**Kick-off: collaborative sanding arm**

Our dealers sell sanding and polishing cells to joinery, composite and paint shops, where people still hold a sander all day. We need a table-mounted, six-axis collaborative arm with a random-orbital sanding head. Plan for 500 a year. It is a mid-priced product: cost counts, but a dealer must be able to service it.

**Work.** Payload is 10 kg including the head, centred up to 100 mm in front of the tool flange, at 1,300 mm working radius. That radius runs from the shoulder axis to the last axis, with the tool pointing down. The tool should travel at 2 m/s at full radius and return to a taught point within 0.05 mm. If power fails, the arm must hold its pose.

**Sanding.** On level work the disc presses with 20 to 50 N while the surface strays by 6 mm. Overhead we want at least 15 N over the same 6 mm. The head should run 2,000 hours at full speed before overhaul. An owner should be able to swap it for another tool in five minutes and refit it in the same position.

**Surroundings.** Fine dust, two shifts, people within reach: ISO 10218-1 and ISO/TS 15066 apply, and the arm is IP54. Many sites have a dust extractor but no compressed air. A snagged suction hose may pull with 20 N.

**Fits.**
- Table: six M8 threads and two 6 mm dowels on a 160 mm circle.
- Tool face: ISO 9409-1-50-4-M6.
- Discs: 125 mm, eight holes on a 65 mm circle.
- Suction hose: corrugated, 27 mm bore, 32 mm outside.
- Our existing cabinet: 48 V DC, 15 A, or 30 A for one second, with two switched 48 V safety outputs and an RS-485 port.

Two people must be able to lift arm and head onto the table: 50 kg at most.

We machine, assemble and test in house. Regular suppliers offer sheet work, welding, plastics, rubber, extrusion, printing, foundry work, electronics, gears and surface treatment.

**Design reasoning**

**What the stretched arm asks**

With the tool pointing down, the worst pose is level and fully stretched. The payload gives 10 kg × 1.30 m = 13.0 kg·m. My mass estimates for upper arm, elbow drive, forearm and wrist add 3.6 × 0.30 + 4.2 × 0.61 + 2.5 × 0.9 + 8.2 × 1.22 = about 15.9 kg·m. Together they load the shoulder with about 283 Nm. The elbow sees about 124 Nm. A wrist joint sees about 27 Nm with the payload's centre 100 mm past the flange: 24 Nm from the payload, 244 mm from J4's axis, and the rest from the wrist itself. More than half of the shoulder's load is the arm itself, so mass near the wrist decides the design.

**An arm whose joints stand beside each other**

An in-line wrist is simpler to program, but it needs nested gearing. I choose an offset wrist: three identical small joints, each with its own drive.

Links of 607 and 568 mm plus 125 mm of wrist make exactly 1,300 mm. At the elbow the forearm's axis runs 128 mm beside the upper arm's, so the two can fold past each other. The wrist is too wide to pass the shoulder, so elbow travel ends at 160°.

**Three drive sizes, one layout**

One large size throughout would simplify stock, but three large modules at the wrist add about 14 kg and 170 Nm at the shoulder. I use three sizes with the same order of parts: output flange, crossed roller bearing, strain-wave gear, frameless motor, brake, encoders, heat plate and board.

| | J1, J2 | J3 | J4 to J6 |
|---|---|---|---|
| Gravity load | 283 Nm | 124 Nm | 27 Nm |
| Rated / peak | 281 / 430 Nm | 140 / 200 Nm | 34 / 70 Nm |
| Ratio | 160 | 160 | 100 |
| Brake at the output | 560 Nm | 288 Nm | 70 Nm |

The large motor could give 2.69 × 160 × 0.78 = 336 Nm, so the gear's permitted average sets the 281 Nm. At 120°/s that motor turns at 3,200 rpm, and its winding reaches 3,700 without load. J1's bearing takes about 290 Nm of tilt and is rated for 450.

Each joint carries two encoders. The 20-bit one on the output resolves 2π × 1,300 / 2²⁰ = 0.008 mm at full radius. The difference between the two, with motor current, also serves to sense contact.

**Cast shells and hidden seams**

Links must be hollow, round and free of edges that pinch. The forearm also shifts 24 mm sideways along its length, which rules out a plain tube. Cored A356 castings suit all of them. Stress is low: the upper arm's waist, about 112 mm across with a 7.5 mm wall, sees about 5 MPa. The walls therefore serve stiffness and pouring.

At 500 arms there are 3,000 T-shaped housings a year, enough for gravity dies in three sizes. The links come from sand moulds. High-pressure tooling would not pay back at these numbers. Only seats, seams and threads are machined.

Outside flanges with axial bolts would catch dust and sleeves. Instead a spigot enters a collar, a dowel clocks it, and radial countersunk screws hold it under a rubber band. The forearm's root carries the elbow's moment in bending. Eight M3 there would each carry up to 2 × 200 / (8 × 0.0435) = 1,150 N at peak, or 230 MPa in shear. Twelve M5 on a 16 mm long seam carry up to about 800 N each, at 56 MPa.

Caps are moulded PC-ABS. Their slanted seam lies on foam, and four screws reach pillars inside. Output flanges, front plates and motor carriers are turned from 6061. Shafts and cable tubes are 42CrMo4 with ground seats.

**A head that floats by itself**

The arm could regulate pad force alone, but then the whole wrist must follow every ripple. I put motor and pad on a carriage of about 0.9 kg that slides 8 mm on three 6 mm rods. A six-axis sensor above lets the arm correct slowly.

Three springs, 52 mm long free and 41 mm fitted, are wound for 2 N/mm together. They give 22 to 38 N. The carriage's weight makes that 31 to 47 N downward and 13 to 29 N overhead. Stiffer springs of 2.9 N/mm, 46 mm free, would start the last 6 mm of travel overhead at about 11 N, which is 4 N short. About 1.3 mm more preload would bring them to 15 N, but leave no margin under 50 N on level work at full travel.

An edge load and the disc's drag tilt the carriage with 47 N × 62.5 mm + 28 N × 61 mm = 4.6 Nm. Three long ball bushes permit 6.5 Nm.

With no compressed air, the sander is a flat 48 V motor at up to 10,000 rpm. An eccentric gives a 5 mm orbit. The orbiting mass would shake the head with about 870 N, so a half rim opposite the throw balances nearly all of it. The pad turns freely in a double-row bearing, and a rubber lip keeps it from running up to motor speed.

Dust goes from the pad through a closed duct to the hose and passes by motor and guides. Hood and duct are one printed nylon piece, because no mould would draw that passage. The shell round it is moulded with 1° of draft.

**Wires inside, hose outside**

Power and data run through a steel tube in each joint, 18, 15 and 13.5 mm in bore, and twist as the joint turns. The 32 mm hose fits none of these. It runs outside through four acetal rings on rubber-lined steel straps, with loops of slack at shoulder, elbow and wrist.

Supply wires are doubled up to the elbow. A fuse there protects the thinner wrist wires. The gate supply and the brake feed each have their own line, so the cabinet can remove torque and close the brakes whatever the boards do.

**Building and servicing it**

Each drive is a cartridge, built and tested on the bench, then slid into its housing and screwed to an inner ledge. The arm goes up from the foot, seam by seam, with each harness threaded on the way. A dealer reaches board and plugs by peeling off one disc and unscrewing the cap under it.

The head comes off with four radial screws in its neck. A single dowel lets it go back one way only.

**Check against the brief**

The model that follows still lacks the safety scanner called for here, and that holds up its release.

- **10 kg at 1,300 mm:** missed as continuous duty. J2 needs 283 Nm against 281 rated. It passes through this pose, or rests there on its brake. All other joints are within rating. The controller must average J2's torque and draw the arm in before that average passes 281 Nm, whatever the parts turn out to weigh. This stays open: the buyer must be asked whether that limit will do, or J2 needs a larger gear.
- **2 m/s:** met, 2.7 m/s at 120°/s on J1. Lifting full payload at J2's full speed takes about 760 W at the motor's shaft, above the cabinet's 720 W, so that is limited to its one-second allowance.
- **0.05 mm:** to be tested. Encoder resolution allows it.
- **Holding without power:** met. The brakes hold about twice their gravity load or more.
- **50 kg:** met, at an estimated 42.8 kg.
- **20 to 50 N over 6 mm:** to be tested. By calculation it is 31 to 47 N over 8 mm, but bush friction and spring tolerance can add to that. The first 6 mm end at 43 N, so the controller must keep level work there.
- **15 N overhead over 6 mm:** to be tested. By calculation the last 6 mm of travel starts at 22 + 2 × 2 − 9 = 17 N. Friction in the sealed bushes could use up the 2 N to spare, and must be measured.
- **2,000 hours:** to be tested. I estimate 2,800 for the pad bearing with the load centred, and fewer with it on the disc's edge, a case still to be calculated before release.
- **Five-minute swap:** to be tested. Hose, plug and one cable tie come off too, and the other tool needs a neck ring of the same pattern. The dowel has 0.1 mm of play in its hole, so the refitted position must be measured too.
- **IP54, ISO 10218-1:** to be tested.
- **Two shifts:** not shown. The life of gears and twisting wires has to be worked out.
- **ISO/TS 15066:** missed at 2 m/s, else to be tested. With about 15 kg for the two shoulder drives, arm and payload count as (18.5 + 15) / 2 + 10 = 27 kg and would hit a 40 kg chest with 2 × √(16 × 25,000) = 1,265 N; 280 N is allowed. A safety scanner must have the arm below 0.44 m/s before anyone comes within reach, which slows work beside people; how the cabinet reads it and safely monitors that speed has to be worked out.
- **20 N hose pull:** to be tested. The straps hold by friction.
- **Table, tool face, discs, hose:** met, with six M8 and two 6 mm dowels on 160 mm, four M6 on 50 mm, a 125 mm pad with eight holes on 65 mm, and a 27 mm cuff with 32 mm rings.
- **Cabinet:** to be tested. I estimate 350 W for the arm in typical work, plus up to 140 W for the sander. Stopping the sander also takes contactors in the 48 V supply, and braking the arm a chopper. The brief lists neither, so the buyer must say whether the cabinet has them.
- **Cost:** not costed. Six gears and twelve encoders will dominate, and the scanner comes on top.

The outside hose is the main trade-off. While it is fitted, the controller must hold J1 within ±120° and J2 and the wrist joints within ±90° of a middle pose, and the elbow between 0 and 140°. That leaves fewer poses for overhead work; which ones, and how far they reach, is open until it has been worked out.

design.py (build123d, millimetres) builds the pieces and their assembly, and ends with product, the parts list, where each made piece names the folder of its shop programs. Part 1 of 3:

FILE: design.py
"""Six-axis collaborative arm, 10 kg at 1300 mm, with a floating random-orbital sander."""

from collections import defaultdict, namedtuple
from dataclasses import dataclass, replace
from math import acos, asin, atan2, cos, degrees, hypot, pi, radians, sin, sqrt, tan

from build123d import *


SHOULDER_HEIGHT, UPPER_ARM, FOREARM = 177, 607, 568
WRIST_OFFSET, FLANGE_OFFSET = 191, 110
SHOULDER_ANGLE, ELBOW_ANGLE, PITCH_ANGLE, YAW_ANGLE, TOOL_ANGLE = -1.5, 119.5, -27, 7, 120
ELBOW_LIMIT, TURN_LIMIT = 160, 360

# ---- Fits, on the radius; they come off the shaft
SLIP, BOND, PRESS = 0.02, 0.03, 0.015
BEARING_K5, BEARING_SLIDE = 0.004, 0.01  # a bearing's fits lie in its seats
LEAD_IN = 0.5
PITCH = {2: 0.4, 2.5: 0.45, 3: 0.5, 4: 0.7, 5: 0.8, 6: 1, 8: 1.25}
CLEARANCE = {2.5: 2.9, 3: 3.4, 4: 4.5, 5: 5.5, 6: 6.6, 8: 9}
CAP_HEAD = {2: 3.8, 2.5: 4.5, 3: 5.5, 4: 7, 5: 8.5, 6: 10, 8: 13}
SUNK = 0.3  # countersunk heads lie this far under the face
BEARINGS = {6807: (35, 47, 7), 6806: (30, 42, 7), 6805: (25, 37, 7), 6804: (20, 32, 7), 6704: (20, 27, 4), 6703: (17, 23, 4), 6702: (15, 21, 4), 3201: (12, 32, 15.9)}
BEARING_GRAMS = {6807: 27, 6806: 24, 6704: 6, 6703: 4.2, 6702: 3.6, 3201: 54}

# ---- Common to the joint modules
RUNNING_GAP, CAP_SLANT, CAP_WALL, CAP_TOP, CAP_RECESS = 0.5, 22, 2.4, 3, 1.2
RIB, RIB_ROOT, RIB_PLAY, RIB_ENTRY, RIB_DRAFT, RIB_ANGLES, CAP_BOSS, CAP_WELL_R = 1.4, CAP_WALL / 2, 0.4, 4, 0.6, (20, 33, 110, 122, 155), 3, 3.4  # inside the cap
GASKET, GASKET_FITTED, DISC, DISC_PLAY, CORD, CORD_FITTED = 3, 2, 0.5, 0.3, 1.5, 1.2
WIPER, WIPER_RIM, WIPER_SQUEEZE, WIPER_STEP_Z = 3.5, 2, 0.4, 5.5
BAND_SEAT, SUPPORT_RING, BAND, BAND_GRIP = 2.5, 1.3, 1.5, 0.5
SHOULDER_WIDTH, SHOULDER_LENGTH = 9, 8  # the ledge on which an output flange stops
SPIGOT_RELIEF = 0.3  # a link seats on the collar's end alone, and its spigot stays this far off the ledge
BEARING_STAND, PLATE, REAR_HUB, REAR_HUB_WALL, END_TURNS, BRAKE_PILOT = 6, 5, 10, 4, 5, 1.5
CUP_BOSS, CUP_PILOT_WALL = 5, 4  # the inner ring's pilot passes through the flexspline's boss; the press's anvil bears on it while the cable tube goes in
CODE_RING, READER, READER_PILOT_R, READER_PILOT = 3, 5.5, 2.25, 0.8
HEAT_PLATE, GAP_PAD, PLATE_PILLAR_ANGLES = 5, 0.5, (25, 155, 205, 335)
BUS_NOTCH = 2.5  # where the bus passes, the heat plate stands this far behind the board's edge
BOARD, RACK, RACK_RISE, STUD = 1.6, 1.5, 12, 6
TAB_WIDTH, TAB_DROP, TAB_RISE, TAB_OFFSET, RACK_HOLE_R, LEAD_WAY, TIE_PAD = 5, 9.5, 6.5, 3.5, 9.5, 11, 4  # the bus plugs pass the rack's hole
ENCODER_SOCKET_X, BRAKE_LEAD_X = 5.5, 9
BUS_NETS = {8: ["+48V", "+48V", "ENABLE", "BUS_A", "GND", "GND", "BRAKE_FEED", "BUS_B"], 6: ["+48V", "ENABLE", "BUS_A", "GND", "BRAKE_FEED", "BUS_B"]}  # by the plug's pins
ENCODER_NETS = {"motor": ["+3V3", "GND", "MOTOR_CLOCK", "MOTOR_DATA", "MOTOR_FAULT"], "output": ["+3V3", "GND", "OUTPUT_CLOCK", "OUTPUT_DATA"]}


@dataclass
class Module:
    """One size of joint. z runs from the output seam toward the cap, and the branch points along +x."""

    name: str
    r: float  # housing
    wall: float
    centre: float  # seam to the branch's axis
    branch: float  # joint axis to the branch's seam
    cap_seam: float  # middle of the slanted seam, above the branch's axis
    cap_taper: float
    cap_edge: float
    band: float  # width of a seam
    spigot_r: float
    seam_screws: tuple  # count, size, length
    dowel: tuple
    gear: int  # catalogue size of the strain-wave gear
    ratio: int
    gear_length: float
    gear_r: float
    ring_r: float
    ring_width: float
    tilt_nm: float  # what the crossed roller bearing takes
    spline_width: float
    cup_r: float
    cam_r: float
    pilot_r: float
    gear_screws: tuple  # count, size, length, radius
    output_screws: tuple
    cam_screws: tuple
    carrier_screws: tuple
    brake_screws: tuple
    web: float
    bearings: tuple
    land_r: float  # where the shaft seal runs
    shaft_bore_r: float
    stator_r: float
    rotor_r: float
    stack: float
    rear_wall: float  # of the motor carrier; where it is thinner than the bearing's hub, the hub stands in under the end turns
    brake_r: float
    brake_height: float
    tube_r: float
    tube_bore_r: float
    tube_seal: tuple  # outside radius, width
    tail_bearing: int
    board_r: float
    bridges: tuple  # the transistors' column: how far behind the terminals, width, length
    pillar: tuple  # length, across flats
    motor_nm: tuple  # rated, peak
    motor_rpm: int  # without load at 48 V: the winding leaves the drive a tenth of its voltage or more at the joint's top speed
    brake_nm: float
    joint_nm: tuple  # rated: the motor's through the gear at 78%, or the gear's permitted average if that is less; peak: the drive's limit, under the gear's repeated peak
    speed: float
    phase_wire: tuple  # size, amps at the joint's rated torque
    bus_pins: tuple  # toward the cable tube, toward the branch

    def __post_init__(s):
        s.seat_r, s.mouth_r = s.r - BAND_SEAT, s.r - 3
        s.sweep = min(s.centre - 1, s.branch - s.band - 1)
        s.ledge_z = s.gear_length - 3
        s.ledge_end = s.ledge_z + s.gear_screws[2] - s.spline_width + 4
        s.front_r, s.rear_r = (BEARINGS[b][0] / 2 for b in s.bearings)
        s.front_seat_r, s.rear_seat_r = (BEARINGS[b][1] / 2 for b in s.bearings)
        s.rotor_seat_r, s.tail_r, s.flat = s.rear_r + 1.5, s.rear_r - 0.25, s.rear_r - 0.9
        s.tube_end_r, s.tail_seat_r = (d / 2 for d in BEARINGS[s.tail_bearing][:2])
        s.pillar_r, s.cup_pilot_r = s.carrier_screws[3], s.tube_r + 0.5 + CUP_PILOT_WALL
        s.carrier_r, s.lead_r = s.pilot_r - 0.1, s.stator_r - 6.5  # heat paste fills the gap between carrier and housing
        s.cam_z, s.seal_z = s.gear_length - s.spline_width + 1, s.gear_length + 3
        s.front_z, s.stack_z = s.gear_length + 8, s.gear_length + 16
        s.carrier_z = s.gear_length + PLATE
        s.rear_wall_z = s.stack_z + s.stack + END_TURNS + 1
        s.brake_z = s.rear_wall_z + s.rear_wall
        s.rear_z = s.brake_z - REAR_HUB
        s.encoder_z = s.brake_z + s.brake_height
        s.code_r, s.fast_ring_z, s.slow_ring_z = s.rear_r + 6, s.encoder_z + 0.5, s.encoder_z + READER + 0.5
        s.heat_z = s.encoder_z + 2 * READER + 0.5
        s.carrier_flange = s.heat_z - s.pillar[0] - s.carrier_z
        s.board_z = s.heat_z + HEAT_PLATE + GAP_PAD
        s.rack_z = s.board_z + BOARD + RACK_RISE
        s.boss_z = s.rack_z + RACK + RACK_RISE
        s.ceiling = s.boss_z + CAP_BOSS
        s.top = s.ceiling + CAP_TOP
        s.board_flat, s.disc_r, s.island = s.board_r - 7, s.pillar_r + 5, 1.5 * s.pillar_r
        s.bus_socket_x, s.bus_socket_y, s.terminal_x = s.board_flat - 15, s.tail_seat_r + 8, 9 - s.board_flat
        s.bridge_x = s.terminal_x + s.bridges[0]
        s.slant = Plane((0, 0, s.centre + s.cap_seam), x_dir=(cos(radians(CAP_SLANT)), 0, sin(radians(CAP_SLANT))), z_dir=(-sin(radians(CAP_SLANT)), 0, cos(radians(CAP_SLANT))))


LARGE = Module("Large", r=69, wall=5, centre=80, branch=90, cap_seam=58, cap_taper=4, cap_edge=7, band=13, spigot_r=62, seam_screws=(10, 5, 12), dowel=(4, 10),
               gear=32, ratio=160, gear_length=60, gear_r=56, ring_r=46, ring_width=24, tilt_nm=450, spline_width=16, cup_r=41, cam_r=30, pilot_r=56,
               gear_screws=(12, 5, 25, 61), output_screws=(8, 8, 20, 36), cam_screws=(4, 4, 16, 23), carrier_screws=(4, 4, 20, 50), brake_screws=(3, 3, 35, 33),
               web=9, bearings=(6807, 6806), land_r=18.5, shaft_bore_r=12, stator_r=42.5, rotor_r=26, stack=26, rear_wall=10, brake_r=38, brake_height=15,
               tube_r=11, tube_bore_r=9, tube_seal=(15, 4), tail_bearing=6704, board_r=56, bridges=(11.5, 14, 66), pillar=(70, 8),
               motor_nm=(2.69, 8.6), motor_rpm=3700, brake_nm=3.5, joint_nm=(281, 430), speed=120, phase_wire=("AWG14", 14.8), bus_pins=(8, 8))
MEDIUM = Module("Medium", r=59, wall=4.5, centre=64, branch=75, cap_seam=52, cap_taper=3.5, cap_edge=6, band=11, spigot_r=53, seam_screws=(10, 4, 10), dowel=(4, 10),
                gear=25, ratio=160, gear_length=50, gear_r=43, ring_r=31, ring_width=20, tilt_nm=156, spline_width=12, cup_r=32, cam_r=24, pilot_r=47.5,
                gear_screws=(10, 4, 20, 51.5), output_screws=(8, 6, 16, 23), cam_screws=(4, 3, 12, 19.5), carrier_screws=(4, 3, 20, 43.5), brake_screws=(3, 3, 30, 28.5),
                web=7, bearings=(6806, 6805), land_r=16, shaft_bore_r=10, stator_r=38, rotor_r=26, stack=17, rear_wall=6, brake_r=33, brake_height=13,
                tube_r=9, tube_bore_r=7.5, tube_seal=(13, 4), tail_bearing=6703, board_r=48, bridges=(11.5, 12, 66), pillar=(55, 5.5),
                motor_nm=(1.6, 5.2), motor_rpm=5500, brake_nm=1.8, joint_nm=(140, 200), speed=180, phase_wire=("AWG16", 11), bus_pins=(6, 8))
SMALL = Module("Small", r=49, wall=4, centre=58, branch=67, cap_seam=42, cap_taper=2.5, cap_edge=4, band=9, spigot_r=43.5, seam_screws=(8, 3, 8), dowel=(3, 8),
               gear=20, ratio=100, gear_length=42, gear_r=36.5, ring_r=26, ring_width=17, tilt_nm=91, spline_width=10, cup_r=25.5, cam_r=19.5, pilot_r=39,
               gear_screws=(8, 3, 16, 42.5), output_screws=(8, 5, 12, 19), cam_screws=(4, 2.5, 10, 16.5), carrier_screws=(4, 3, 18, 35.5), brake_screws=(3, 3, 30, 23),
               web=5, bearings=(6805, 6804), land_r=14, shaft_bore_r=8.25, stator_r=30, rotor_r=18.5, stack=8, rear_wall=10, brake_r=27, brake_height=11,
               tube_r=8, tube_bore_r=6.75, tube_seal=(11, 3), tail_bearing=6702, board_r=40, bridges=(7, 8, 44), pillar=(50, 5.5),
               motor_nm=(0.45, 1.4), motor_rpm=4500, brake_nm=0.7, joint_nm=(34, 70), speed=180, phase_wire=("AWG22", 3.5), bus_pins=(6, 6))
ROOT = replace(SMALL, name="Forearm", band=16, spigot_r=42, seam_screws=(12, 5, 12), dowel=(4, 10))  # the seam at the forearm's root, which carries the elbow's moment

# ---- Foot
FOOT_HEIGHT = SHOULDER_HEIGHT - LARGE.centre
FOOT_R, FOOT_RIM, FOOT_BOLT_R, FOOT_BOLTS, FOOT_BOLT_ANGLE, FOOT_POCKET_R = 90, 13, 80, 6, 45, 9
TABLE_BOLT = 25
TABLE_TOP = TABLE_BOLT - FOOT_RIM  # heights count from the tips of the bolts, in the table
FOOT_ROOM_R, COVER_R, COVER, COVER_RECESS, COVER_SCREW_R, COVER_SEAL_D = 62, 72.5, 3, 3.5, 67.5, 125
INLET_ANGLE, INLET_FACE, INLET_Z, INLET_BORE, INLET_SQUARE, INLET_PINS, INLET_PIN_R = 75, 88, 31, 20, 22.6, 9, 5.5  # M23 flange socket
TIE_MOUNT_R, TIE_MOUNT, EARTH_R, EARTH_ANGLE, EARTH_Z, EARTH_LUG, EARTH_SEAT, RING_TERMINAL, TERMINAL_LENGTH = 22, 5, 53, 130, 12, 7, 13, 0.8, 12

# ---- Links
ARM_OFFSET = LARGE.branch + LARGE.centre
ARM_LENGTH, ARM_WAIST_R, ARM_WALL = UPPER_ARM - LARGE.branch - MEDIUM.branch, 56, 7.5
BEND_REACH, BEND_DROP = 92, 64
FOREARM_LENGTH, FOREARM_WAIST_R, FOREARM_WALL = FOREARM - BEND_REACH - SMALL.branch, 40.5, 6
FOREARM_SHIFT = (WRIST_OFFSET - SMALL.branch - SMALL.centre) - (ARM_OFFSET - MEDIUM.centre - BEND_DROP)

# ---- Tool flange, ISO 9409-1-50-4-M6
FLANGE_LENGTH, FLANGE_R = FLANGE_OFFSET - SMALL.centre, 44
ISO_BOSS_R, ISO_BOSS, ISO_RECESS_R, ISO_RECESS, ISO_BOLT_R = 31.5, 6.5, 15.75, 6.2, 25
FLANGE_FLOOR, TOOL_BOARD_R, TOOL_BOARD_SCREW_R, TOOL_BOARD_RISE = 38, 32, 27, 3
TOOL_SOCKET_R, TOOL_SOCKET_ANGLES = 19, (10, 76, 145, 198, 248)
TOOL_NETS = {"Tool IO": ["TOOL_A", "TOOL_B", "IN_2", "IN_1", "+24V", "OUT_2", "OUT_1", "GND"], "Drag": ["DRAG", "GND"], "Record": ["RECORD", "GND"],
             "Sander": ["SANDER_48V", "TOOL_A", "GND", "TOOL_B"], "Sensor": ["+24V", "TOOL_A", "GND", "TOOL_B"]}  # by the plug's pins
PORT_Z, IO_ANGLE, BUTTON_ANGLES, SANDER_PORT_ANGLE, SENSOR_PORT_ANGLE = -23, 10, (76, 149), 205, 240

# ---- Sanding head; heights count from the flange's face
SENSOR_HEIGHT, SENSOR_GRIP, SENSOR_LEAD_ANGLE, SENSOR_LEAD_Z = 42, 9.5, 178, -12
NECK_R, CHANGER_HEIGHT, COLLAR_HEIGHT, SPACER_HEIGHT, TOP_PLATE = 35, 8, 18, 15, 9
NECK_BORE_R, NECK_SCREW_R, LOCK_SCREW_Z = 16, 27, 5.5
NECK_SCREW_ANGLES, NECK_DOWEL_R, NECK_DOWEL_ANGLE = (0, 90, 205, 270), 30, 25  # the odd screw and the dowel let the head fit one way only
GLAND_ANGLE, GLAND_Z = 110, 13
COLLAR_Z = -SENSOR_HEIGHT - CHANGER_HEIGHT
TOP_PLATE_Z = COLLAR_Z - COLLAR_HEIGHT - SPACER_HEIGHT
SHELL_Z = TOP_PLATE_Z - TOP_PLATE
SHELL_R, SHELL_ROOM, SHELL_WALL, SHELL_DRAFT = 57, 70, 2.2, 1
SHELL_CORNER = SHELL_WALL / 2  # the duct's inside corners; their other side has one wall more
DUCT_X, DUCT_R, DUCT_DEEP, DUCT_SHALLOW = 79, 26, 58, 26
SHELL_PILLAR_R, GUIDE_R, GUIDE_LENGTH, GUIDE_THREAD, GUIDE_SEAT, BUSH_LENGTH, FLOAT = 49.8, 38, 50, 9.5, 1, 35, 8
SLEEVE_PILOT_R, SLEEVE_PILOT, BUSH_SEAT = 6, 2, 12.2  # the bushes are bonded in their seats while they stand on the rods
SPRING_D, SPRING_WIRE, SPRING_FREE = 14.8, 1.1, 52  # round bush and sleeve, from the carriage to the top plate; 8.7 working coils give 0.67 N/mm each
CARRIAGE_R, CARRIAGE_PLATE = 46, 10
SHROUD_Z = SHELL_Z - GUIDE_SEAT - GUIDE_LENGTH
CARRIAGE_Z = SHROUD_Z + CARRIAGE_PLATE
SPRING_FITTED = SHELL_Z - CARRIAGE_Z
SANDER_MOTOR_R, SANDER_MOTOR_HEIGHT, SANDER_PILOT_R, SANDER_SCREW_R = 30, 28, 15, 22
SANDER_SHAFT_R, SANDER_SHAFT, SANDER_SHOULDER, KEY, KEYWAY_DEPTH = 5, 9, 3.5, 3, 8  # with a key DIN 6885, 3 x 3 x 6
ECCENTRIC_Z = CARRIAGE_Z - SANDER_SHOULDER
THROW, ECCENTRIC_HUB_R, ECCENTRIC_HUB, ECCENTRIC_R, ECCENTRIC, ECCENTRIC_ROOF, ECCENTRIC_LEDGE = 2.5, 12, 10.8, 19, 35.5, 13.5, 16.6
WEIGHT_R, WEIGHT_TOP, WEIGHT, WEIGHT_END_R = 29, 23.5, 10, 6  # the counterweight, half a rim opposite the throw
PAD_BEARING_BORE, PAD_BEARING_D, PAD_BEARING = BEARINGS[3201]
BORE_CLIP, SHAFT_CLIP = (33.7, 1.2), (11.5, 1)  # circlips DIN 472, 32 and DIN 471, 12: groove, thickness
CRANK_Z = ECCENTRIC_Z - ECCENTRIC_LEDGE - PAD_BEARING
PAD_HUB_R, PAD_HUB, PAD_HUB_END, PAD_HUB_FLATS, PAD_HUB_FLAT, PAD_STUD = 10, 7, 2.6, 17, 4, 10
PAD_R, PAD_TOP_R, PAD, PAD_HOLE_R = 62.5, 58, 10, 32.5
SHROUD_R, SHROUD_HEIGHT, SHROUD_WALL, SHROUD_NECK_R, SHROUD_ROOF, SHROUD_SCREW_R = 45.5, 29, 2, 23.5, 13.5, 20
DUST_WAY, DUST_WAY_X, DUST_WAY_TOP, DUST_PIPE_R, DUST_BORE_R, DUST_PIPE_ENTRY = 30, 31, 35, 13, 11.5, 4
LIP_R, LIP, LIP_FLARE, LIP_DEFLECTION, LIP_COLLAR, LIP_GROOVE, LIP_GRIP = 52, 1.6, 3.2, 0.8, 3, 2, 0.9
LIP_Z = CRANK_Z - PAD_HUB - LIP_DEFLECTION
HOSE_D, SPIGOT_R, SPIGOT_SEAT_R, SPIGOT_HEIGHT, SPIGOT_COLLAR = 32, 13.75, 15, 30, 5.5
BARB, BARB_LAND, BARB_HEIGHTS, CUFF_R, HOSE_CLIP = 0.6, 1.5, (15, 23), 16.5, 6

# ---- Hose holders
STRAP_WIDTH, STRAP, STRAP_BEND, STRAP_GAP, STRAP_EAR, LINER, LINER_WIDTH = 14, 1.5, 1.5, 14, 14, 3.2, 22
STRAP_HOLE, STRAP_FROM_END, FOREARM_STRAP_FROM_END, POST_R, POST, LINER_SQUEEZE = 6, 22, 14, 8, 13, 0.3
STRAP_SLOTS, STRAP_SLOT, STRAP_SLOT_PITCH, STRAP_SLOT_ROW, STRAP_SLOT_START = 9, (6, 3), 9, 3, 20
HOSE_RING_R, HOSE_RING_WIDTH, HOSE_RING_SEAT = 31, 28, 29
HOSE_RING_RIB, HOSE_RING_SCREW_Y, HOSE_RING_GRIP, HOSE_RING_POCKET = 1.5, 23.5, 8, 8
ARM_EAR_ANGLE, ARM_POST_ANGLE, FOREARM_EAR_ANGLE, FOREARM_POST_ANGLE = -116, 220, -90, 180

UP, DOWN = (0, 0, 1), (0, 0, -1)
FROM_BASE = (Align.CENTER, Align.CENTER, Align.MIN)


# ================================================================ Features that many pieces share
def polar(r, angle, z=0):
    return (r * cos(radians(angle)), r * sin(radians(angle)), z)


def angles(count, start=0):
    return [start + 360 * k / count for k in range(count)]


def circle_of(count, r, z, start=0):
    return [polar(r, a, z) for a in angles(count, start)]


def frame(origin, z, x=None):
    return Location(Plane(origin, x_dir=x, z_dir=z))


def radial(r, angle, z):
    """A frame on a round face: z points outward, x up."""
    return frame(polar(r, angle, z), polar(1, angle), UP)


def chamfered(profile):
    """Corners (r, z); a third number breaks that corner."""
    points = []
    for k, (r, z, *size) in enumerate(profile):
        for other in (profile[k - 1], profile[(k + 1) % len(profile)]) if size else ():
            share = size[0] / hypot(other[0] - r, other[1] - z)
            points.append((r + (other[0] - r) * share, z + (other[1] - z) * share))
        if not size:
            points.append((r, z))
    return points


def section(profile):
    """The half section of a round piece, as a sketch to revolve."""
    return Face(Wire.make_polygon([(r, 0, z) for r, z in chamfered(profile)]))


def sleeve(inner, outer, low, high):
    return [(inner, low), (outer, low), (outer, high), (inner, high)]


def disc(r, centre, normal=UP, x=(1, 0, 0)):
    return Face(Wire.make_circle(r, Plane(centre, x_dir=x, z_dir=normal)))


Drilled = namedtuple("Drilled", "at along d depth tap pitch tap_depth sink ream bore", defaults=(0, 0, 0, 0, 0, None))


def tapped(at, along, size, deep, through=False, pitch=None):
    pitch = pitch or PITCH[size]
    deep += 2 * pitch * through
    return Drilled(at, along, round(size - pitch, 2), deep + (1.6 if through else 3) * pitch, size, pitch, deep)


def passage(at, along, size, thickness, sunk=False, counterbore=0):
    """A clearance hole for a screw, plain, countersunk or counterbored."""
    return Drilled(at, along, CLEARANCE[size], thickness + 0.5, sink=sunk and round(2.24 * size + 2 * SUNK, 2), bore=counterbore and (CAP_HEAD[size] + 1, counterbore))


def reamed(at, along, d, deep):
    return Drilled(at, along, d - 0.2, deep + 0.5, ream=d)


def drill(holes):
    """Cuts the holes from the part that is being built; each ends in the drill's point."""
    cutters = []
    for h in holes:
        r = h.d / 2
        if h.tap or h.ream:
            wide, deep = (h.tap / 2, h.tap_depth) if h.tap else (h.ream / 2, h.depth - 0.5)
            mouth = [(wide, -0.5), (wide, deep), (r, deep)]
        elif h.sink:
            mouth = [(h.sink / 2 + 1, -1), (r, h.sink / 2 - r)]
        elif h.bore:
            mouth = [(h.bore[0] / 2, -0.5), (h.bore[0] / 2, h.bore[1]), (r, h.bore[1])]
        else:
            mouth = [(r, -0.5)]
        cutter = Solid.revolve(section([(0, mouth[0][1]), *mouth, (r, h.depth), (0, h.depth + 0.6 * r)]), 360, Axis.Z)
        cutters.append(frame(h.at, h.along) * Rot(0, 0, 40) * cutter)
    add(cutters, mode=Mode.SUBTRACT)


def moved(holes, place):
    return [h._replace(at=tuple((place * Pos(h.at)).position), along=tuple((place * Pos(h.along)).position - place.position)) for h in holes]


def turned(profile, holes=()):
    """A round piece: its half section revolved, then its holes."""
    with BuildPart() as piece:
        revolve(section(profile), Axis.Z)
        if holes:
            drill(holes)
    return piece.part


# A seam: a spigot is seated in a collar, a dowel clocks it, and radial screws under the band hold it.
# Its frame has z = 0 on the collar's end, with the collar below
def seam_angles(s):
    return angles(s.seam_screws[0], 90 + 180 / s.seam_screws[0])


def dowel_place(s):
    return (0, s.spigot_r - SHOULDER_WIDTH / 2, -s.band)


def collar_profile(s, z=0):
    """From the foot of the band's seat, over the collar's end, to the ledge."""
    return [(s.seat_r, z - s.band), (s.seat_r, z), (s.spigot_r, z, LEAD_IN), (s.spigot_r, z - s.band)]


def spigot_profile(s):
    end = SPIGOT_RELIEF - s.band
    return [(s.spigot_r - SHOULDER_WIDTH, end), (s.spigot_r - SLIP, end, 1), (s.spigot_r - SLIP, 0), (s.spigot_r - SHOULDER_WIDTH, 0)]


def collar_holes(s):
    screws = [passage(polar(s.seat_r, a, -s.band / 2), polar(-1, a), s.seam_screws[1], s.seat_r - s.spigot_r, sunk=True) for a in seam_angles(s)]
    return screws + [Drilled(dowel_place(s), DOWN, s.dowel[0] + 0.15, 5)]


def spigot_holes(s, through=True):
    size = s.seam_screws[1]
    screws = [tapped(polar(s.spigot_r, a, -s.band / 2), polar(-1, a), size, SHOULDER_WIDTH if through else 1.5 * size + 2, through) for a in seam_angles(s)]
    return screws + [reamed(dowel_place(s), UP, s.dowel[0], 0.6 * s.dowel[1])]


def branch_seam(s):
    return frame((s.branch, 0, s.centre), (1, 0, 0), UP)


def revolve_at(place, profile, mode=Mode.ADD):
    revolve(place * section(profile), Axis(place), mode=mode)


# ================================================================ Housings and caps
def tee(s, r, low, high, out):
    """A barrel and a branch of the same radius, which flow into each other through two quarter bends."""
    sweep, corner = s.sweep, s.sweep * (1 - sqrt(0.5))
    half = lambda side, z: Edge.make_three_point_arc((0, -r, z), (side * r, 0, z), (0, r, z))
    branch_half = lambda side, x: Edge.make_three_point_arc((x, -r, 0), (x, 0, side * r), (x, r, 0))
    ends = {-1: low - s.centre, 1: high - s.centre}
    faces = [Face.extrude(half(-1, a), (0, 0, b - a)) for a, b in ((ends[-1], -sweep), (-sweep, sweep), (sweep, ends[1]))]
    for side, end in ends.items():
        y, z = side * r, side * sweep
        cheek = [Edge.make_three_point_arc((0, y, w * sweep), (corner, y, w * corner), (sweep, y, 0)) for w in (1, -1)]
        faces += [Face.extrude(half(1, z), (0, 0, end - z)), Face.revolve(half(1, z), 90, Axis((sweep, 0, z), (0, -side, 0))),
                  Face.extrude(branch_half(side, sweep), (out - sweep, 0, 0)), Face(Wire([half(1, end), half(-1, end)])),
                  Face(Wire([Edge.make_line((0, y, -sweep), (0, y, sweep)), *cheek]))]
    faces.append(Face(Wire([branch_half(1, out), branch_half(-1, out)])))
    return Solid(Shell(faces)).translate((0, 0, s.centre), transform=True)


def housing_room(s):
    """What the casting's core leaves hollow"""
    with BuildPart() as room:
        add(tee(s, s.r - s.wall, -20, s.top + 30, s.branch))
        split(bisect_by=Plane.YZ.offset(s.branch - s.band - SHOULDER_LENGTH), keep=Keep.BOTTOM)
        revolve_at(branch_seam(s), sleeve(0, s.spigot_r - SHOULDER_WIDTH, -s.band - SHOULDER_LENGTH, 20))
        revolve(section([(s.mouth_r - 2, -20), (s.r + 1.5, -20), (s.r + 1.5, s.ledge_end, 2), (s.pilot_r - 2, s.ledge_end), (s.pilot_r - 2, s.ledge_z - 2), (s.mouth_r - 2, s.ledge_z - 4)]), Axis.Z, mode=Mode.SUBTRACT)
    return room.part


def housing_bore(s):
    seat = s.mouth_r + 1
    return [(seat + LEAD_IN, RUNNING_GAP), (seat, RUNNING_GAP + LEAD_IN), (seat, WIPER_STEP_Z), (s.mouth_r, WIPER_STEP_Z), (s.mouth_r, s.ledge_z), (s.pilot_r, s.ledge_z, LEAD_IN), (s.pilot_r, s.ledge_end + 1)]


def housing_holes(s):
    count, size, _, r = s.gear_screws
    return [tapped(p, UP, size, s.ledge_end - s.ledge_z, True) for p in circle_of(count, r, s.ledge_z, 180 / count)] + moved(collar_holes(s), branch_seam(s))


def make_housing(s):
    with BuildPart() as housing:
        add(tee(s, s.r, RUNNING_GAP, s.top, s.branch - s.band))
        split(bisect_by=s.slant, keep=Keep.BOTTOM)
        revolve_at(branch_seam(s), collar_profile(s))
        add(housing_room(s), mode=Mode.SUBTRACT)
        revolve(section([(0, RUNNING_GAP), *housing_bore(s), (0, s.ledge_end + 1)]), Axis.Z, mode=Mode.SUBTRACT)
        drill(housing_holes(s))
    return housing.part


def cap_rim(s):
    return Plane(s.slant.origin + Vector(0, 0, GASKET_FITTED / cos(radians(CAP_SLANT))), s.slant.x_dir, s.slant.z_dir)


def cap_body(s, wall=0):
    """The cap's outside, or with a wall the room in it: from the slanted seam up to a round top."""
    with BuildPart() as body:
        with BuildSketch(cap_rim(s)):
            Ellipse((s.r - wall) / cos(radians(CAP_SLANT)), s.r - wall)
        with BuildSketch(Plane.XY.offset(s.top - CAP_TOP * wall / CAP_WALL)):
            Circle(s.r - s.cap_taper - 0.9 * wall)
        loft(ruled=True)
        fillet(body.edges().sort_by(Axis.Z)[-1], s.cap_edge - wall)
    return body.part


def rib_section(s, angle, tip, z):
    """A rib cut level at that height: it thickens from its tip, and is rounded into the cap's leaning wall."""
    rim = cap_rim(s).origin.Z + polar(s.r - CAP_WALL, angle)[0] * tan(radians(CAP_SLANT))
    wall, grown = s.r - CAP_WALL + 0.1 - (s.cap_taper - 0.1 * CAP_WALL) * (z - rim) / (s.ceiling - rim), (z - tip) * tan(radians(RIB_DRAFT))
    with BuildSketch(Rot(0, 0, angle) * Pos(wall, 0, z)) as plan:
        Rectangle(wall - s.board_r - 1.5 + grown, RIB + 2 * grown, align=(Align.MAX, Align.CENTER))
        Rectangle(CAP_WALL, RIB + 2 * grown + 3 * RIB_ROOT, align=(Align.MIN, Align.CENTER))
        fillet(plan.vertices().sort_by_distance((0, 0, 0))[:2], RIB_ROOT)
    return plan.sketch


def cap_fittings(s):
    """Ribs that centre the cap in the housing and take knocks from the side, and the bosses of its screws"""
    outer, skin = s.r - s.wall - RIB_PLAY, cap_body(s, CAP_WALL / 2)
    with BuildPart() as fittings:
        for a in (side * a for a in RIB_ANGLES for side in (1, -1)):
            tip = s.slant.origin.Z + polar(outer, a)[0] * tan(radians(CAP_SLANT)) - RIB_ENTRY
            blade = loft([rib_section(s, a, tip, z) for z in (tip, s.top)], ruled=True, mode=Mode.PRIVATE)
            nose = Solid.revolve(section([(0, tip - 1), (outer - 1.2, tip - 1), (outer, tip + 1), (outer + 0.2, tip + 12), (0, tip + 12)]), 360, Axis.Z)
            add([blade & nose, blade & skin])
        for place in circle_of(4, s.pillar_r, s.boss_z, 45):
            revolve_at(Pos(place), [(0, 0), (CAP_WELL_R + 1.6, 0), (CAP_WELL_R + 1.8, CAP_BOSS + 0.5), (0, CAP_BOSS + 0.5)])
    return fittings.part


def cap_ring(s, play=0):
    """The sunk ring of the cap's face, round a raised rounded square."""
    with BuildSketch() as ring:
        Circle(s.disc_r - play)
        RectangleRounded(s.island + 2 * play, s.island + 2 * play, 0.35 * s.island + play, mode=Mode.SUBTRACT)
    return ring.sketch


def cap_hollows(s):
    """The sunk ring, and under its disc the wells of the screws"""
    with BuildPart() as hollows:
        extrude(Pos(0, 0, s.top) * cap_ring(s), -CAP_RECESS)
        for place in circle_of(4, s.pillar_r, s.boss_z, 45):
            revolve_at(Pos(place), [(0, 0), (CLEARANCE[3] / 2, 0), (CLEARANCE[3] / 2, CAP_WALL), (CAP_WELL_R - 0.2, CAP_WALL), (CAP_WELL_R, s.top - s.boss_z), (0, s.top - s.boss_z)])
    return hollows.part


def make_cap(s):
    with BuildPart() as cap:
        add(cap_body(s))
        add(cap_body(s, CAP_WALL), mode=Mode.SUBTRACT)
        add(cap_fittings(s))
        add(cap_hollows(s), mode=Mode.SUBTRACT)
    return cap.part


def make_cap_disc(s):
    with BuildPart() as cover:
        extrude(cap_ring(s, DISC_PLAY), DISC)
    return cover.part


def gasket_radii(s):
    return s.r - 0.5, s.r - 4.2


def make_cap_gasket(s):
    with BuildPart() as gasket:
        with BuildSketch():
            for r, mode in zip(gasket_radii(s), (Mode.ADD, Mode.SUBTRACT)):
                Ellipse(r / cos(radians(CAP_SLANT)), r, mode=mode)
        extrude(amount=GASKET)
    return gasket.part


def band_profile(s):
    inner, outer = s.seat_r + SUPPORT_RING - BAND_GRIP, s.seat_r + SUPPORT_RING + BAND
    return [(inner, 0), (outer, 0), (outer, s.band, 0.4), (inner, s.band)]


def make_seam_band(s):
    return turned(band_profile(s))


def support_profile(s):
    return [(s.seat_r, 0), (s.seat_r + SUPPORT_RING, 0), (s.seat_r + SUPPORT_RING - 0.01 * s.band, s.band), (s.seat_r + 0.01 * s.band, s.band)]


def make_support_ring(s):
    """Split, so that it springs over the housing onto the screws' heads"""
    with BuildPart() as ring:
        revolve(section(support_profile(s)), Axis.Z)
        with BuildSketch(Plane.YZ):
            Polygon((-1.5, -1), (1.5, -1), (1.8, s.band + 1), (-1.8, s.band + 1), align=None)
        extrude(amount=s.r, mode=Mode.SUBTRACT)
    return ring.part


# ================================================================ The drive in each joint, built on the module's own origin
def output_flange_profile(s):
    rim = s.spigot_r - 2 * s.seam_screws[1] - 5
    return [(s.tube_r + 1, -s.web, 1), (rim, -s.web, 1), (rim, -s.band, LEAD_IN), (s.spigot_r - SLIP, -s.band, 1), (s.spigot_r - SLIP, BEARING_STAND - 1, LEAD_IN),
            (s.ring_r, BEARING_STAND - 1, LEAD_IN), (s.ring_r, 0), (s.tube_r + 1, 0)]


def output_flange_holes(s):
    count, size, _, r = s.output_screws
    return [passage(p, UP, size, s.web) for p in circle_of(count, r, -s.web)] + spigot_holes(s, through=False)


def make_output_flange(s):
    return turned(output_flange_profile(s), output_flange_holes(s))


def wiper_profile(s):
    """A rim that is bonded against the step in the housing's mouth, and a thin lip that runs on the output flange."""
    rim, lip = s.mouth_r + 1 - BOND, s.spigot_r - WIPER_SQUEEZE
    return [(rim, 0), (rim, WIPER, 0.3), (lip, WIPER), (lip, WIPER - 0.8), (rim - WIPER_RIM, WIPER - 1.2), (rim - WIPER_RIM + 0.1, 0)]


def make_wiper_seal(s):
    return turned(wiper_profile(s))


def cable_tube_profile(s, stock=0):
    """Pressed into the gear's output. The seal's land is ground, and so is the end, whose shoulder seats the code ring; stock is what turning leaves on them."""
    seat, land, end, top = s.tube_r + 0.5 + PRESS, s.tube_r + stock, s.tube_end_r + (stock or -BEARING_SLIDE), s.heat_z + HEAT_PLATE
    return [(s.tube_bore_r, 0, LEAD_IN), (s.tube_r + 3, 0), (s.tube_r + 3, 2), (seat, 2), (seat, s.ring_width - 2), (land, s.ring_width),
            (land, s.slow_ring_z, 0.2), (end, s.slow_ring_z), (end, top, 0.3), (s.tube_bore_r, top, 0.3)]


def make_cable_tube(s):
    return turned(cable_tube_profile(s))


def motor_shaft_profile(s, stock=0):
    """The seal's land and the two bearing seats are ground; stock is what turning leaves on them."""
    bore, pilot, flange, end = s.shaft_bore_r, s.tube_seal[0] - SLIP, s.cam_screws[3] + s.cam_screws[1] + 0.5, s.fast_ring_z + CODE_RING
    land, front, rear = s.land_r + stock, s.front_r + (stock or BEARING_K5), s.rear_r + (stock or BEARING_K5)
    return [(bore, s.ledge_z - 3, 0.3), (pilot, s.ledge_z - 3, LEAD_IN), (pilot, s.ledge_z), (flange, s.ledge_z, 0.3), (flange, s.ledge_z + 5, 0.3),
            (land, s.ledge_z + 5, 0.6), (land, s.front_z, 0.3), (front, s.front_z), (front, s.stack_z - 1.2, 0.3), (s.rotor_seat_r - BOND, s.stack_z - 1.2),
            (s.rotor_seat_r - BOND, s.rear_z, 0.3), (rear, s.rear_z), (rear, s.brake_z - 3), (s.tail_r - BOND, s.brake_z - 2), (s.tail_r - BOND, end, 0.3), (bore, end, 0.3)]


def motor_shaft_holes(s):
    count, size, _, r = s.cam_screws
    return [tapped(p, UP, size, 5, True) for p in circle_of(count, r, s.ledge_z)]


def make_motor_shaft(s):
    with BuildPart() as shaft:
        revolve(section(motor_shaft_profile(s)), Axis.Z)
        with Locations((s.flat - BOND + 5, 0, s.brake_z)):  # the flat that drives brake hub and encoder ring
            Box(10, 30, 30, align=FROM_BASE, mode=Mode.SUBTRACT)
        drill(motor_shaft_holes(s))
    return shaft.part


def front_plate_profile(s):
    z, seat, seal_seat, recess = s.gear_length, s.front_seat_r + BEARING_SLIDE, s.front_seat_r - PRESS, s.cam_screws[3] + s.cam_screws[1] + 2
    hub, ledge = s.front_seat_r + 2, s.front_seat_r - 2
    return [(recess, z - 2), (s.cup_r + 2 - SLIP, z - 2, LEAD_IN), (s.cup_r + 2 - SLIP, z), (s.carrier_r, z, 0.3), (s.carrier_r, s.carrier_z, 0.3), (s.stator_r - SLIP, s.carrier_z),
            (s.stator_r - SLIP, s.carrier_z + 2, LEAD_IN), (hub, s.carrier_z + 2), (hub, s.stack_z - 1), (seat, s.stack_z - 1, LEAD_IN), (seat, s.front_z),
            (ledge, s.front_z), (ledge, s.front_z - 1), (seal_seat, s.front_z - 1), (seal_seat, s.seal_z, LEAD_IN), (recess, s.seal_z)]


def front_plate_holes(s):
    return [passage(p, DOWN, s.carrier_screws[1], PLATE) for p in circle_of(4, s.pillar_r, s.carrier_z)]


def make_front_plate(s):
    return turned(front_plate_profile(s), front_plate_holes(s))


def motor_carrier_profile(s):
    z, stop, seat = s.carrier_z, s.stack_z + s.stack, s.rear_seat_r + BEARING_SLIDE
    hub = [(s.rear_seat_r + REAR_HUB_WALL, level) for level in (s.rear_z, s.rear_wall_z) if s.rear_wall < REAR_HUB]
    return [(s.stator_r, z, LEAD_IN), (s.carrier_r, z, 0.3), (s.carrier_r, z + s.carrier_flange, 0.3), (s.stator_r + 2, z + s.carrier_flange), (s.stator_r + 2, s.brake_z, LEAD_IN),
            (s.rear_seat_r + 1 - SLIP, s.brake_z), (s.rear_seat_r + 1 - SLIP, s.brake_z + BRAKE_PILOT, 0.3), (s.rear_seat_r - 2.5, s.brake_z + BRAKE_PILOT),
            (s.rear_seat_r - 2.5, s.brake_z - 2), (seat, s.brake_z - 2), (seat, s.rear_z, LEAD_IN), *hub, (s.stator_r - 1, s.rear_wall_z), (s.stator_r - 1, stop), (s.stator_r, stop)]


def plate_pillars(s, z):
    return [polar(s.pillar_r, a, z) for a in PLATE_PILLAR_ANGLES]


def motor_carrier_holes(s):
    return ([passage(p, UP, s.carrier_screws[1], s.carrier_flange) for p in circle_of(4, s.pillar_r, s.carrier_z)]
            + [tapped(p, UP, s.carrier_screws[1], s.carrier_flange, True) for p in plate_pillars(s, s.carrier_z)]
            + [tapped(p, DOWN, 3, s.rear_wall, True) for p in circle_of(3, s.brake_screws[3], s.brake_z)]
            + [Drilled((-s.lead_r, 0, s.brake_z), DOWN, 10, s.rear_wall + 0.5)])


def make_motor_carrier(s):
    return turned(motor_carrier_profile(s), motor_carrier_holes(s))


def heat_plate_plan(s):
    """Notched for the motor's leads and the bus, with windows under the sockets' pins and round the heads of the brake's screws."""
    with BuildSketch() as plan:
        Circle(s.board_r)
        Circle(s.tail_seat_r - 1, mode=Mode.SUBTRACT)
        with Locations((s.terminal_x - 17, 0), (s.board_flat - BUS_NOTCH + 20, 0)):
            RectangleRounded(40, 18, 3, mode=Mode.SUBTRACT)
        for place, pins in zip((Pos(0, s.bus_socket_y), Pos(s.bus_socket_x, 0) * Rot(0, 0, 90)), s.bus_pins):
            with Locations(place):
                RectangleRounded(1.5 * pins + 8, 10, 2.5, mode=Mode.SUBTRACT)
        with PolarLocations(s.brake_screws[3], 3):
            Circle(3.5, mode=Mode.SUBTRACT)
    return plan.sketch


def heat_plate_holes(s):
    size = s.carrier_screws[1]
    return ([Drilled(p, DOWN, CLEARANCE[size], HEAT_PLATE + 0.5, bore=(2 * size + 0.5, 0.6 * size)) for p in plate_pillars(s, HEAT_PLATE)]
            + [tapped(p, DOWN, 3, HEAT_PLATE, True) for p in circle_of(4, s.pillar_r, HEAT_PLATE, 45)])


def make_heat_plate(s):
    """Takes the transistors' heat to the motor carrier through four aluminium pillars, and holds the cable tube's bearing, on which it centres before it is screwed down."""
    seat, floor = s.tail_seat_r + BOND, HEAT_PLATE - BEARINGS[s.tail_bearing][2]
    with BuildPart() as plate:
        extrude(heat_plate_plan(s), HEAT_PLATE)
        revolve(section([(0, floor), (seat, floor), (seat, HEAT_PLATE - 0.3), (seat + 0.3, HEAT_PLATE), (0, HEAT_PLATE)]), Axis.Z, mode=Mode.SUBTRACT)
        drill(heat_plate_holes(s))
    return plate.part


def make_gap_pad(s):
    with BuildPart() as pad:
        Box(*s.bridges[1:], GAP_PAD + 0.1, align=FROM_BASE)
    return pad.part


def wire_rack_plan(s):
    """Four arms from a ring to the pillars, and a bridge on the branch's side."""
    pad, edge = s.pillar_r * sqrt(0.5), s.board_flat - 2 * RACK - 1
    with BuildSketch() as plan:
        Circle(RACK_HOLE_R + 3)
        for turn in (45, -45):
            SlotCenterToCenter(2 * s.pillar_r, 5, rotation=turn)
        Polygon((pad - 3, -pad), (pad + 3, -pad), (edge, -9), (edge, 9), (pad + 3, pad), (pad - 3, pad), (edge - 5, 8), (edge - 5, -8), align=None)
        with PolarLocations(s.pillar_r, 4, 45):
            Circle(4.5)
            Circle(CLEARANCE[3] / 2, mode=Mode.SUBTRACT)
        Circle(RACK_HOLE_R, mode=Mode.SUBTRACT)
        for place, _ in wire_rack_tabs(s):
            with Locations(place):
                Rectangle(4, TAB_WIDTH, align=(Align.MAX, Align.CENTER))
    return plan.sketch


def wire_rack_tabs(s):
    """Where the two tabs for cable ties begin to bend, with x along the tab, and how far they stand up or down."""
    return [(Pos(0, -TAB_OFFSET - 2 * RACK) * Rot(0, 0, 90), TAB_RISE), (Pos(s.board_flat - 2 * RACK, 0), -TAB_DROP)]


def make_wire_rack(s):
    with BuildPart() as rack:
        extrude(wire_rack_plan(s), RACK)
        for place, stand in wire_rack_tabs(s):
            place *= Pos(0, 0, RACK) * Rot(180, 0, 0) if stand > 0 else Location()
            root = Plane(place * Pos(0, 0, RACK / 2) * Rot(0, 90, 0))
            with BuildSketch(root):
                Rectangle(RACK, TAB_WIDTH)
            revolve(axis=Axis((place * Pos(0, 0, -RACK)).position, root.y_dir), revolution_arc=90)
            with Locations(place * Pos(1.5 * RACK, 0, -abs(stand))):
                Box(RACK, TAB_WIDTH, abs(stand) - RACK, align=FROM_BASE)
    return rack.part


def make_drive_board(s):
    with BuildPart() as board:
        with BuildSketch():
            Circle(s.board_r)
            Rectangle(2 * s.board_flat, 2 * s.r, mode=Mode.INTERSECT)
            Circle(s.tube_bore_r + 0.5, mode=Mode.SUBTRACT)
            with PolarLocations(s.pillar_r, 4, 45):
                Circle(1.6, mode=Mode.SUBTRACT)
        extrude(amount=BOARD)
    return board.part


# ---- Bought: the strain-wave gear with its crossed roller bearing
def raceway(s, gap):
    z = (BEARING_STAND + s.ring_width) / 2
    return [(s.ring_r + gap, z - 4), (s.ring_r + gap + 4, z), (s.ring_r + gap, z + 4)]


def output_ring_holes(s):
    count, size, length, r = s.output_screws
    return [tapped(p, UP, size, length - s.web + 2) for p in circle_of(count, r, 0)]


def make_output_ring(s):
    pilot = [(s.cup_pilot_r, s.ring_width), (s.cup_pilot_r, s.ring_width + CUP_BOSS + 0.5), (s.tube_r + 0.5, s.ring_width + CUP_BOSS + 0.5)]
    return turned([(s.tube_r + 3.2, 0), (s.ring_r - SLIP, 0, 1), *raceway(s, -SLIP), (s.ring_r - SLIP, s.ring_width), *pilot, (s.tube_r + 0.5, 2, LEAD_IN), (s.tube_r + 3.2, 2)], output_ring_holes(s))


def make_outer_race(s):
    end, room = s.gear_length - s.spline_width, max(s.cup_r + 4, s.ring_r + 1)
    return turned([(s.ring_r + 0.05, BEARING_STAND), (s.gear_r, BEARING_STAND, 1), (s.gear_r, end), (room, end), (room, s.ring_width), (s.ring_r + 0.05, s.ring_width), *raceway(s, 0.05)[::-1]])


def circular_spline_holes(s):
    count, size, _, r = s.gear_screws
    return ([passage(p, DOWN, size, s.spline_width) for p in circle_of(count, r, s.ledge_z, 180 / count)]
            + [tapped(p, DOWN, s.carrier_screws[1], s.carrier_screws[2] - PLATE - s.carrier_flange + 1.2) for p in circle_of(4, s.pillar_r, s.gear_length)])


def make_circular_spline(s):
    z, low, r = s.gear_length, s.gear_length - s.spline_width, s.cup_r
    groove = [(r + 5.5, z), (r + 5.5, z - 1.2), (r + 3.5, z - 1.2), (r + 3.5, z)]
    return turned([(r + 0.1, low), (s.mouth_r - 0.3, low), (s.mouth_r - 0.3, s.ledge_z, 0.8), (s.pilot_r - SLIP, s.ledge_z), (s.pilot_r - SLIP, z, LEAD_IN), *groove,
                   (r + 2, z, LEAD_IN), (r + 2, z - 2.3), (r + 0.1, z - 2.3)], circular_spline_holes(s))


def make_flexspline(s):
    z, boss = s.ring_width, 0.62 * s.cup_r
    return turned([(s.cup_pilot_r, z), (boss, z), (boss, z + 2), (s.cup_r, z + 2, 0.6), (s.cup_r, s.ledge_z), (s.cup_r - 0.8, s.ledge_z), (s.cup_r - 0.8, z + 3), (boss, z + 3), (boss, z + CUP_BOSS), (s.cup_pilot_r, z + CUP_BOSS)])


def make_wave_generator(s):
    count, size, _, r = s.cam_screws
    return turned([(s.tube_seal[0], s.cam_z, 0.3), (s.cam_r, s.cam_z), (s.cam_r, s.ledge_z), (s.tube_seal[0], s.ledge_z, LEAD_IN)], [passage(p, UP, size, s.spline_width) for p in circle_of(count, r, s.cam_z)])


def make_flexible_bearing(s):
    return turned(sleeve(s.cam_r, s.cup_r - 0.9, s.cam_z, s.ledge_z))


# ---- Bought: motor, brake, encoders, seals
def make_stator(s):
    low, high, bore = s.stack_z, s.stack_z + s.stack, s.rotor_r + 0.5
    with BuildPart() as stator:
        revolve(section([(bore, low), (s.stator_r - BOND, low), (s.stator_r - BOND, high, LEAD_IN), (bore, high)]), Axis.Z)
        revolve(section([(*p, 1.2) for p in sleeve(bore + 2.2, s.stator_r - 2, low - END_TURNS, high + END_TURNS)]), Axis.Z)
        with Locations((0, 0, low)), PolarLocations(bore, 12, 15):
            Box(3, 1.6, s.stack, align=FROM_BASE, mode=Mode.SUBTRACT)
    return stator.part


def make_rotor(s):
    z = s.stack_z
    return turned([(s.rotor_seat_r, z - 1, 0.3), (s.land_r, z - 1), (s.land_r, z), (s.rotor_r, z), (s.rotor_r, z + s.stack), (s.rotor_seat_r, z + s.stack)])


def brake_plan(s, bore):
    """The outline of brake and encoder readers, notched for the motor's leads."""
    with BuildSketch() as plan:
        Circle(s.brake_r)
        Circle(bore, mode=Mode.SUBTRACT)
        with Locations((-s.lead_r - 10, 0)):
            SlotCenterToCenter(20, LEAD_WAY, mode=Mode.SUBTRACT)
    return plan.sketch


def friction_disc(s, gap):
    r, z = s.lead_r - 7 + gap, s.brake_height - 4
    return [(s.tail_r + 3 + gap, z - gap), (r, z - gap), (r, z + 2 + gap), (s.tail_r + 3 + gap, z + 2 + gap)]


def reader_seats(s, height):
    """The screws' holes, counterbored for the pilots of the reader above."""
    return [Drilled(p, DOWN, CLEARANCE[3], height + 1, bore=(2 * READER_PILOT_R, READER_PILOT + 0.1)) for p in circle_of(3, s.brake_screws[3], height)]


def make_brake(s):
    with BuildPart() as brake:
        extrude(brake_plan(s, s.tail_r + 3.2), s.brake_height)
        revolve(section(friction_disc(s, 0.2)), Axis.Z, mode=Mode.SUBTRACT)
        Cylinder(s.rear_seat_r + 1, BRAKE_PILOT + 0.3, align=FROM_BASE, mode=Mode.SUBTRACT)
        drill(reader_seats(s, s.brake_height))
    return brake.part

def keyed_on_tail(s, profile, holes=()):
    with BuildPart() as hub:
        revolve(section(profile), Axis.Z)
        with BuildSketch():
            Circle(s.tail_r)
            with Locations((s.flat + 5, 0)):
                Rectangle(10, 30, mode=Mode.SUBTRACT)
        extrude(amount=30, mode=Mode.SUBTRACT)
        if holes:
            drill(holes)
    return hub.part


def make_brake_hub(s):
    return keyed_on_tail(s, [(0, 0), (s.tail_r + 3, 0), *friction_disc(s, 0), (s.tail_r + 3, s.brake_height + 0.5), (0, s.brake_height + 0.5)])


def code_ring_holes(s, bore):
    return [tapped((s.code_r, 0, CODE_RING / 2), (-1, 0, 0), 2, s.code_r - bore, True)]


def make_motor_encoder_ring(s):
    return keyed_on_tail(s, sleeve(0, s.code_r, 0, CODE_RING), code_ring_holes(s, s.flat))


def make_output_encoder_ring(s):
    return turned(sleeve(s.tube_end_r, s.code_r, 0, CODE_RING), code_ring_holes(s, s.tube_end_r))


def make_encoder_reader(s, socket_x):
    with BuildPart() as reader:
        extrude(Pos(0, 0, READER - 1) * brake_plan(s, s.tube_r + 1.5), 1)
        with PolarLocations(s.brake_screws[3], 3):
            Cylinder(3, READER - 1, align=FROM_BASE)
            Cylinder(READER_PILOT_R - SLIP, 2 * READER_PILOT)
        with Locations((s.rear_r + 4, 0, READER - 1.6)):
            Box(4, 5, 0.6, align=FROM_BASE)
        with Locations((socket_x, s.brake_r - 2.5, 1.5)):
            Box(7, 5, 3, align=FROM_BASE)
        drill(reader_seats(s, READER) if socket_x > 0 else [passage(p, DOWN, 3, READER + READER_PILOT) for p in circle_of(3, s.brake_screws[3], READER)])
    return reader.part


def make_lip_seal(shaft_r, bore_r, width):
    return turned([(shaft_r + 0.8, 0), (bore_r, 0), (bore_r, width, LEAD_IN), (shaft_r + 0.8, width), (shaft_r, width / 2 + 0.3), (shaft_r, width / 2 - 0.3)])


def make_o_ring(bore):
    with BuildPart() as ring:
        Torus((bore + CORD) / 2, CORD / 2)
    return ring.part


def make_wave_spring(s):
    return turned(sleeve(s.rear_seat_r - 3, s.rear_seat_r - 0.5, 0, 1))


# ================================================================ Foot and links
def foot_pocket(z, r):
    """The plan of a bolt's pocket, which opens outward."""
    with BuildSketch(Plane.XY.offset(z)) as plan:
        with Locations((FOOT_BOLT_R - r / sin(radians(30)), 0)):
            Polygon((0, 0), polar(45, -30)[:2], polar(45, 30)[:2], align=None)
        fillet(plan.vertices().sort_by(Axis.X)[0], r)
    return plan.sketch


def foot_body(inside, boss_stock=0):
    """The flared outside with its pockets and the inlet's boss; inside runs from the top of the flare round to the rim."""
    top, boss_low = FOOT_HEIGHT - LARGE.band, -INLET_Z - boss_stock if boss_stock else FOOT_RIM - 4 - INLET_Z
    with BuildPart() as body:
        with BuildSketch(Plane.XZ):
            with BuildLine():
                Polyline((LARGE.r, top), *chamfered(inside), (FOOT_R - 0.4, FOOT_RIM - 2), (FOOT_R - 2.5, FOOT_RIM + 0.5), (FOOT_R - 5, FOOT_RIM + 3))
                ThreePointArc((FOOT_R - 5, FOOT_RIM + 3), (74, 50), (LARGE.r, top))
            make_face()
        revolve(axis=Axis.Z)
        pocket = loft([foot_pocket(FOOT_RIM + 1, FOOT_POCKET_R), foot_pocket(top, FOOT_POCKET_R + 1.5)], ruled=True, mode=Mode.PRIVATE)
        with PolarLocations(0, FOOT_BOLTS, FOOT_BOLT_ANGLE):
            add(pocket, mode=Mode.SUBTRACT)
        with BuildSketch(Plane(radial(FOOT_ROOM_R + 3, INLET_ANGLE, INLET_Z))) as boss:
            Polygon((boss_low, -17.5), (17, -16), (17, 16), (boss_low, 17.5), align=None)
            fillet(boss.vertices().group_by(Axis.X)[-1], 5)
        face = Plane(radial(INLET_FACE + boss_stock, INLET_ANGLE, INLET_Z) * Rot(0, 0.75 * boss_stock, 0))
        add(extrude(amount=30, mode=Mode.PRIVATE).split(face, Keep.BOTTOM))
    return body.part


def foot_room():
    ledge, bore = FOOT_HEIGHT - LARGE.band, LARGE.spigot_r - SHOULDER_WIDTH
    return [(bore, ledge), (bore + 0.3, ledge - SHOULDER_LENGTH), (FOOT_ROOM_R - 2.4, ledge - SHOULDER_LENGTH - 6), (FOOT_ROOM_R, COVER_RECESS + CORD_FITTED)]


def earth_lug(spot_faced=True):
    """Stands in from the wall, for the earth wire's own screw"""
    with BuildPart() as lug:
        with BuildSketch(Plane.XY.offset(EARTH_Z - 1)):
            with PolarLocations((EARTH_R + FOOT_ROOM_R) / 2, 1, EARTH_ANGLE):
                SlotCenterToCenter(FOOT_ROOM_R - EARTH_R, EARTH_SEAT - 2)
        extrude(amount=EARTH_LUG + 1)
        if spot_faced:
            with Locations(polar(EARTH_R, EARTH_ANGLE, EARTH_Z - 1)):
                Cylinder(EARTH_SEAT / 2, 2, mode=Mode.SUBTRACT)
    return lug.part


def cover_recess():
    """From the room, over the O-ring's step and the cover's seat, to the underside"""
    step, deep = COVER_SEAL_D / 2 + CORD + 0.1, COVER_RECESS + CORD_FITTED
    return [(step, deep), (step, COVER_RECESS), (COVER_R + 0.5, COVER_RECESS), (COVER_R + 0.5, 0)]


def inlet_screws():
    return [(x * INLET_SQUARE / 2, y * INLET_SQUARE / 2, 0) for x in (-1, 1) for y in (-1, 1)]


def inlet_holes():
    holes = [Drilled((0, 0, 0), DOWN, INLET_BORE, 29)] + [tapped(p, DOWN, 3, 7) for p in inlet_screws()]
    return moved(holes, radial(INLET_FACE, INLET_ANGLE, INLET_Z))


def foot_holes():
    bolts = [Drilled(p, DOWN, CLEARANCE[8], FOOT_RIM + 1.5, bore=(17, 1)) for p in circle_of(FOOT_BOLTS, FOOT_BOLT_R, FOOT_RIM + 1, FOOT_BOLT_ANGLE)]
    below = [reamed(p, UP, 6, 7) for p in circle_of(2, FOOT_BOLT_R, 0, FOOT_BOLT_ANGLE - 30)]  # for the table's dowels
    below += [tapped(p, UP, 3, 6.5) for p in circle_of(4, COVER_SCREW_R, COVER_RECESS, 30)] + [tapped(polar(EARTH_R, EARTH_ANGLE, EARTH_Z), UP, 4, EARTH_LUG, True)]
    return bolts + below + inlet_holes() + moved(collar_holes(LARGE), Pos(0, 0, FOOT_HEIGHT))


def make_foot():
    with BuildPart() as foot:
        add(foot_body([*collar_profile(LARGE, FOOT_HEIGHT), *foot_room(), *cover_recess(), (FOOT_R, 0)]))
        add(earth_lug())
        split(bisect_by=Plane(radial(INLET_FACE, INLET_ANGLE, INLET_Z)), keep=Keep.BOTTOM)
        drill(foot_holes())
    return foot.part


def foot_cover_holes():
    return [passage(p, UP, 3, COVER, sunk=True) for p in circle_of(4, COVER_SCREW_R, 0, 30)]


def make_foot_cover():
    return turned(sleeve(0, COVER_R, 0, COVER), foot_cover_holes())


ARM_TOP_SEAM = frame((0, 0, ARM_LENGTH), DOWN, (1, 0, 0))
BEND_OUTLET = frame((BEND_REACH, 0, -BEND_DROP), (1, 0, 0), UP)
FOREARM_TOP_SEAM = frame((FOREARM_SHIFT, 0, FOREARM_LENGTH), DOWN, (-1, 0, 0))
FOREARM_SEAMS = [(ROOT, Location()), (SMALL, FOREARM_TOP_SEAM)]


def arm_radius(z):
    t = z / ARM_LENGTH
    return LARGE.r * (1 - t) + MEDIUM.r * t - 4 * t * (1 - t) * ((LARGE.r + MEDIUM.r) / 2 - ARM_WAIST_R)


def upper_arm_body(room=False):
    """The waisted outside, or the core's room with its two necks."""
    low, high = (20, ARM_LENGTH - 20) if room else (0, ARM_LENGTH)
    waist = [(arm_radius(z) - ARM_WALL * room, z) for z in (low, ARM_LENGTH / 2, high)]
    a, b = (s.spigot_r - SHOULDER_WIDTH for s in (LARGE, MEDIUM))
    ends = [(a, 5), (a, -40), (0, -40), (0, ARM_LENGTH + 40), (b, ARM_LENGTH + 40), (b, ARM_LENGTH - 5)] if room else [(0, low), (0, high)]
    with BuildPart() as body:
        with BuildSketch(Plane.YZ):
            with BuildLine():
                ThreePointArc(*waist)
                Polyline(waist[0], *ends, waist[-1])
            make_face()
        revolve(axis=Axis.Z)
    return body.part


def upper_arm_holes():
    return spigot_holes(LARGE) + moved(spigot_holes(MEDIUM), ARM_TOP_SEAM)


def make_upper_arm():
    with BuildPart() as arm:
        add(upper_arm_body())
        add(upper_arm_body(room=True), mode=Mode.SUBTRACT)
        revolve_at(Location(), spigot_profile(LARGE))
        revolve_at(ARM_TOP_SEAM, spigot_profile(MEDIUM))
        drill(upper_arm_holes())
    return arm.part
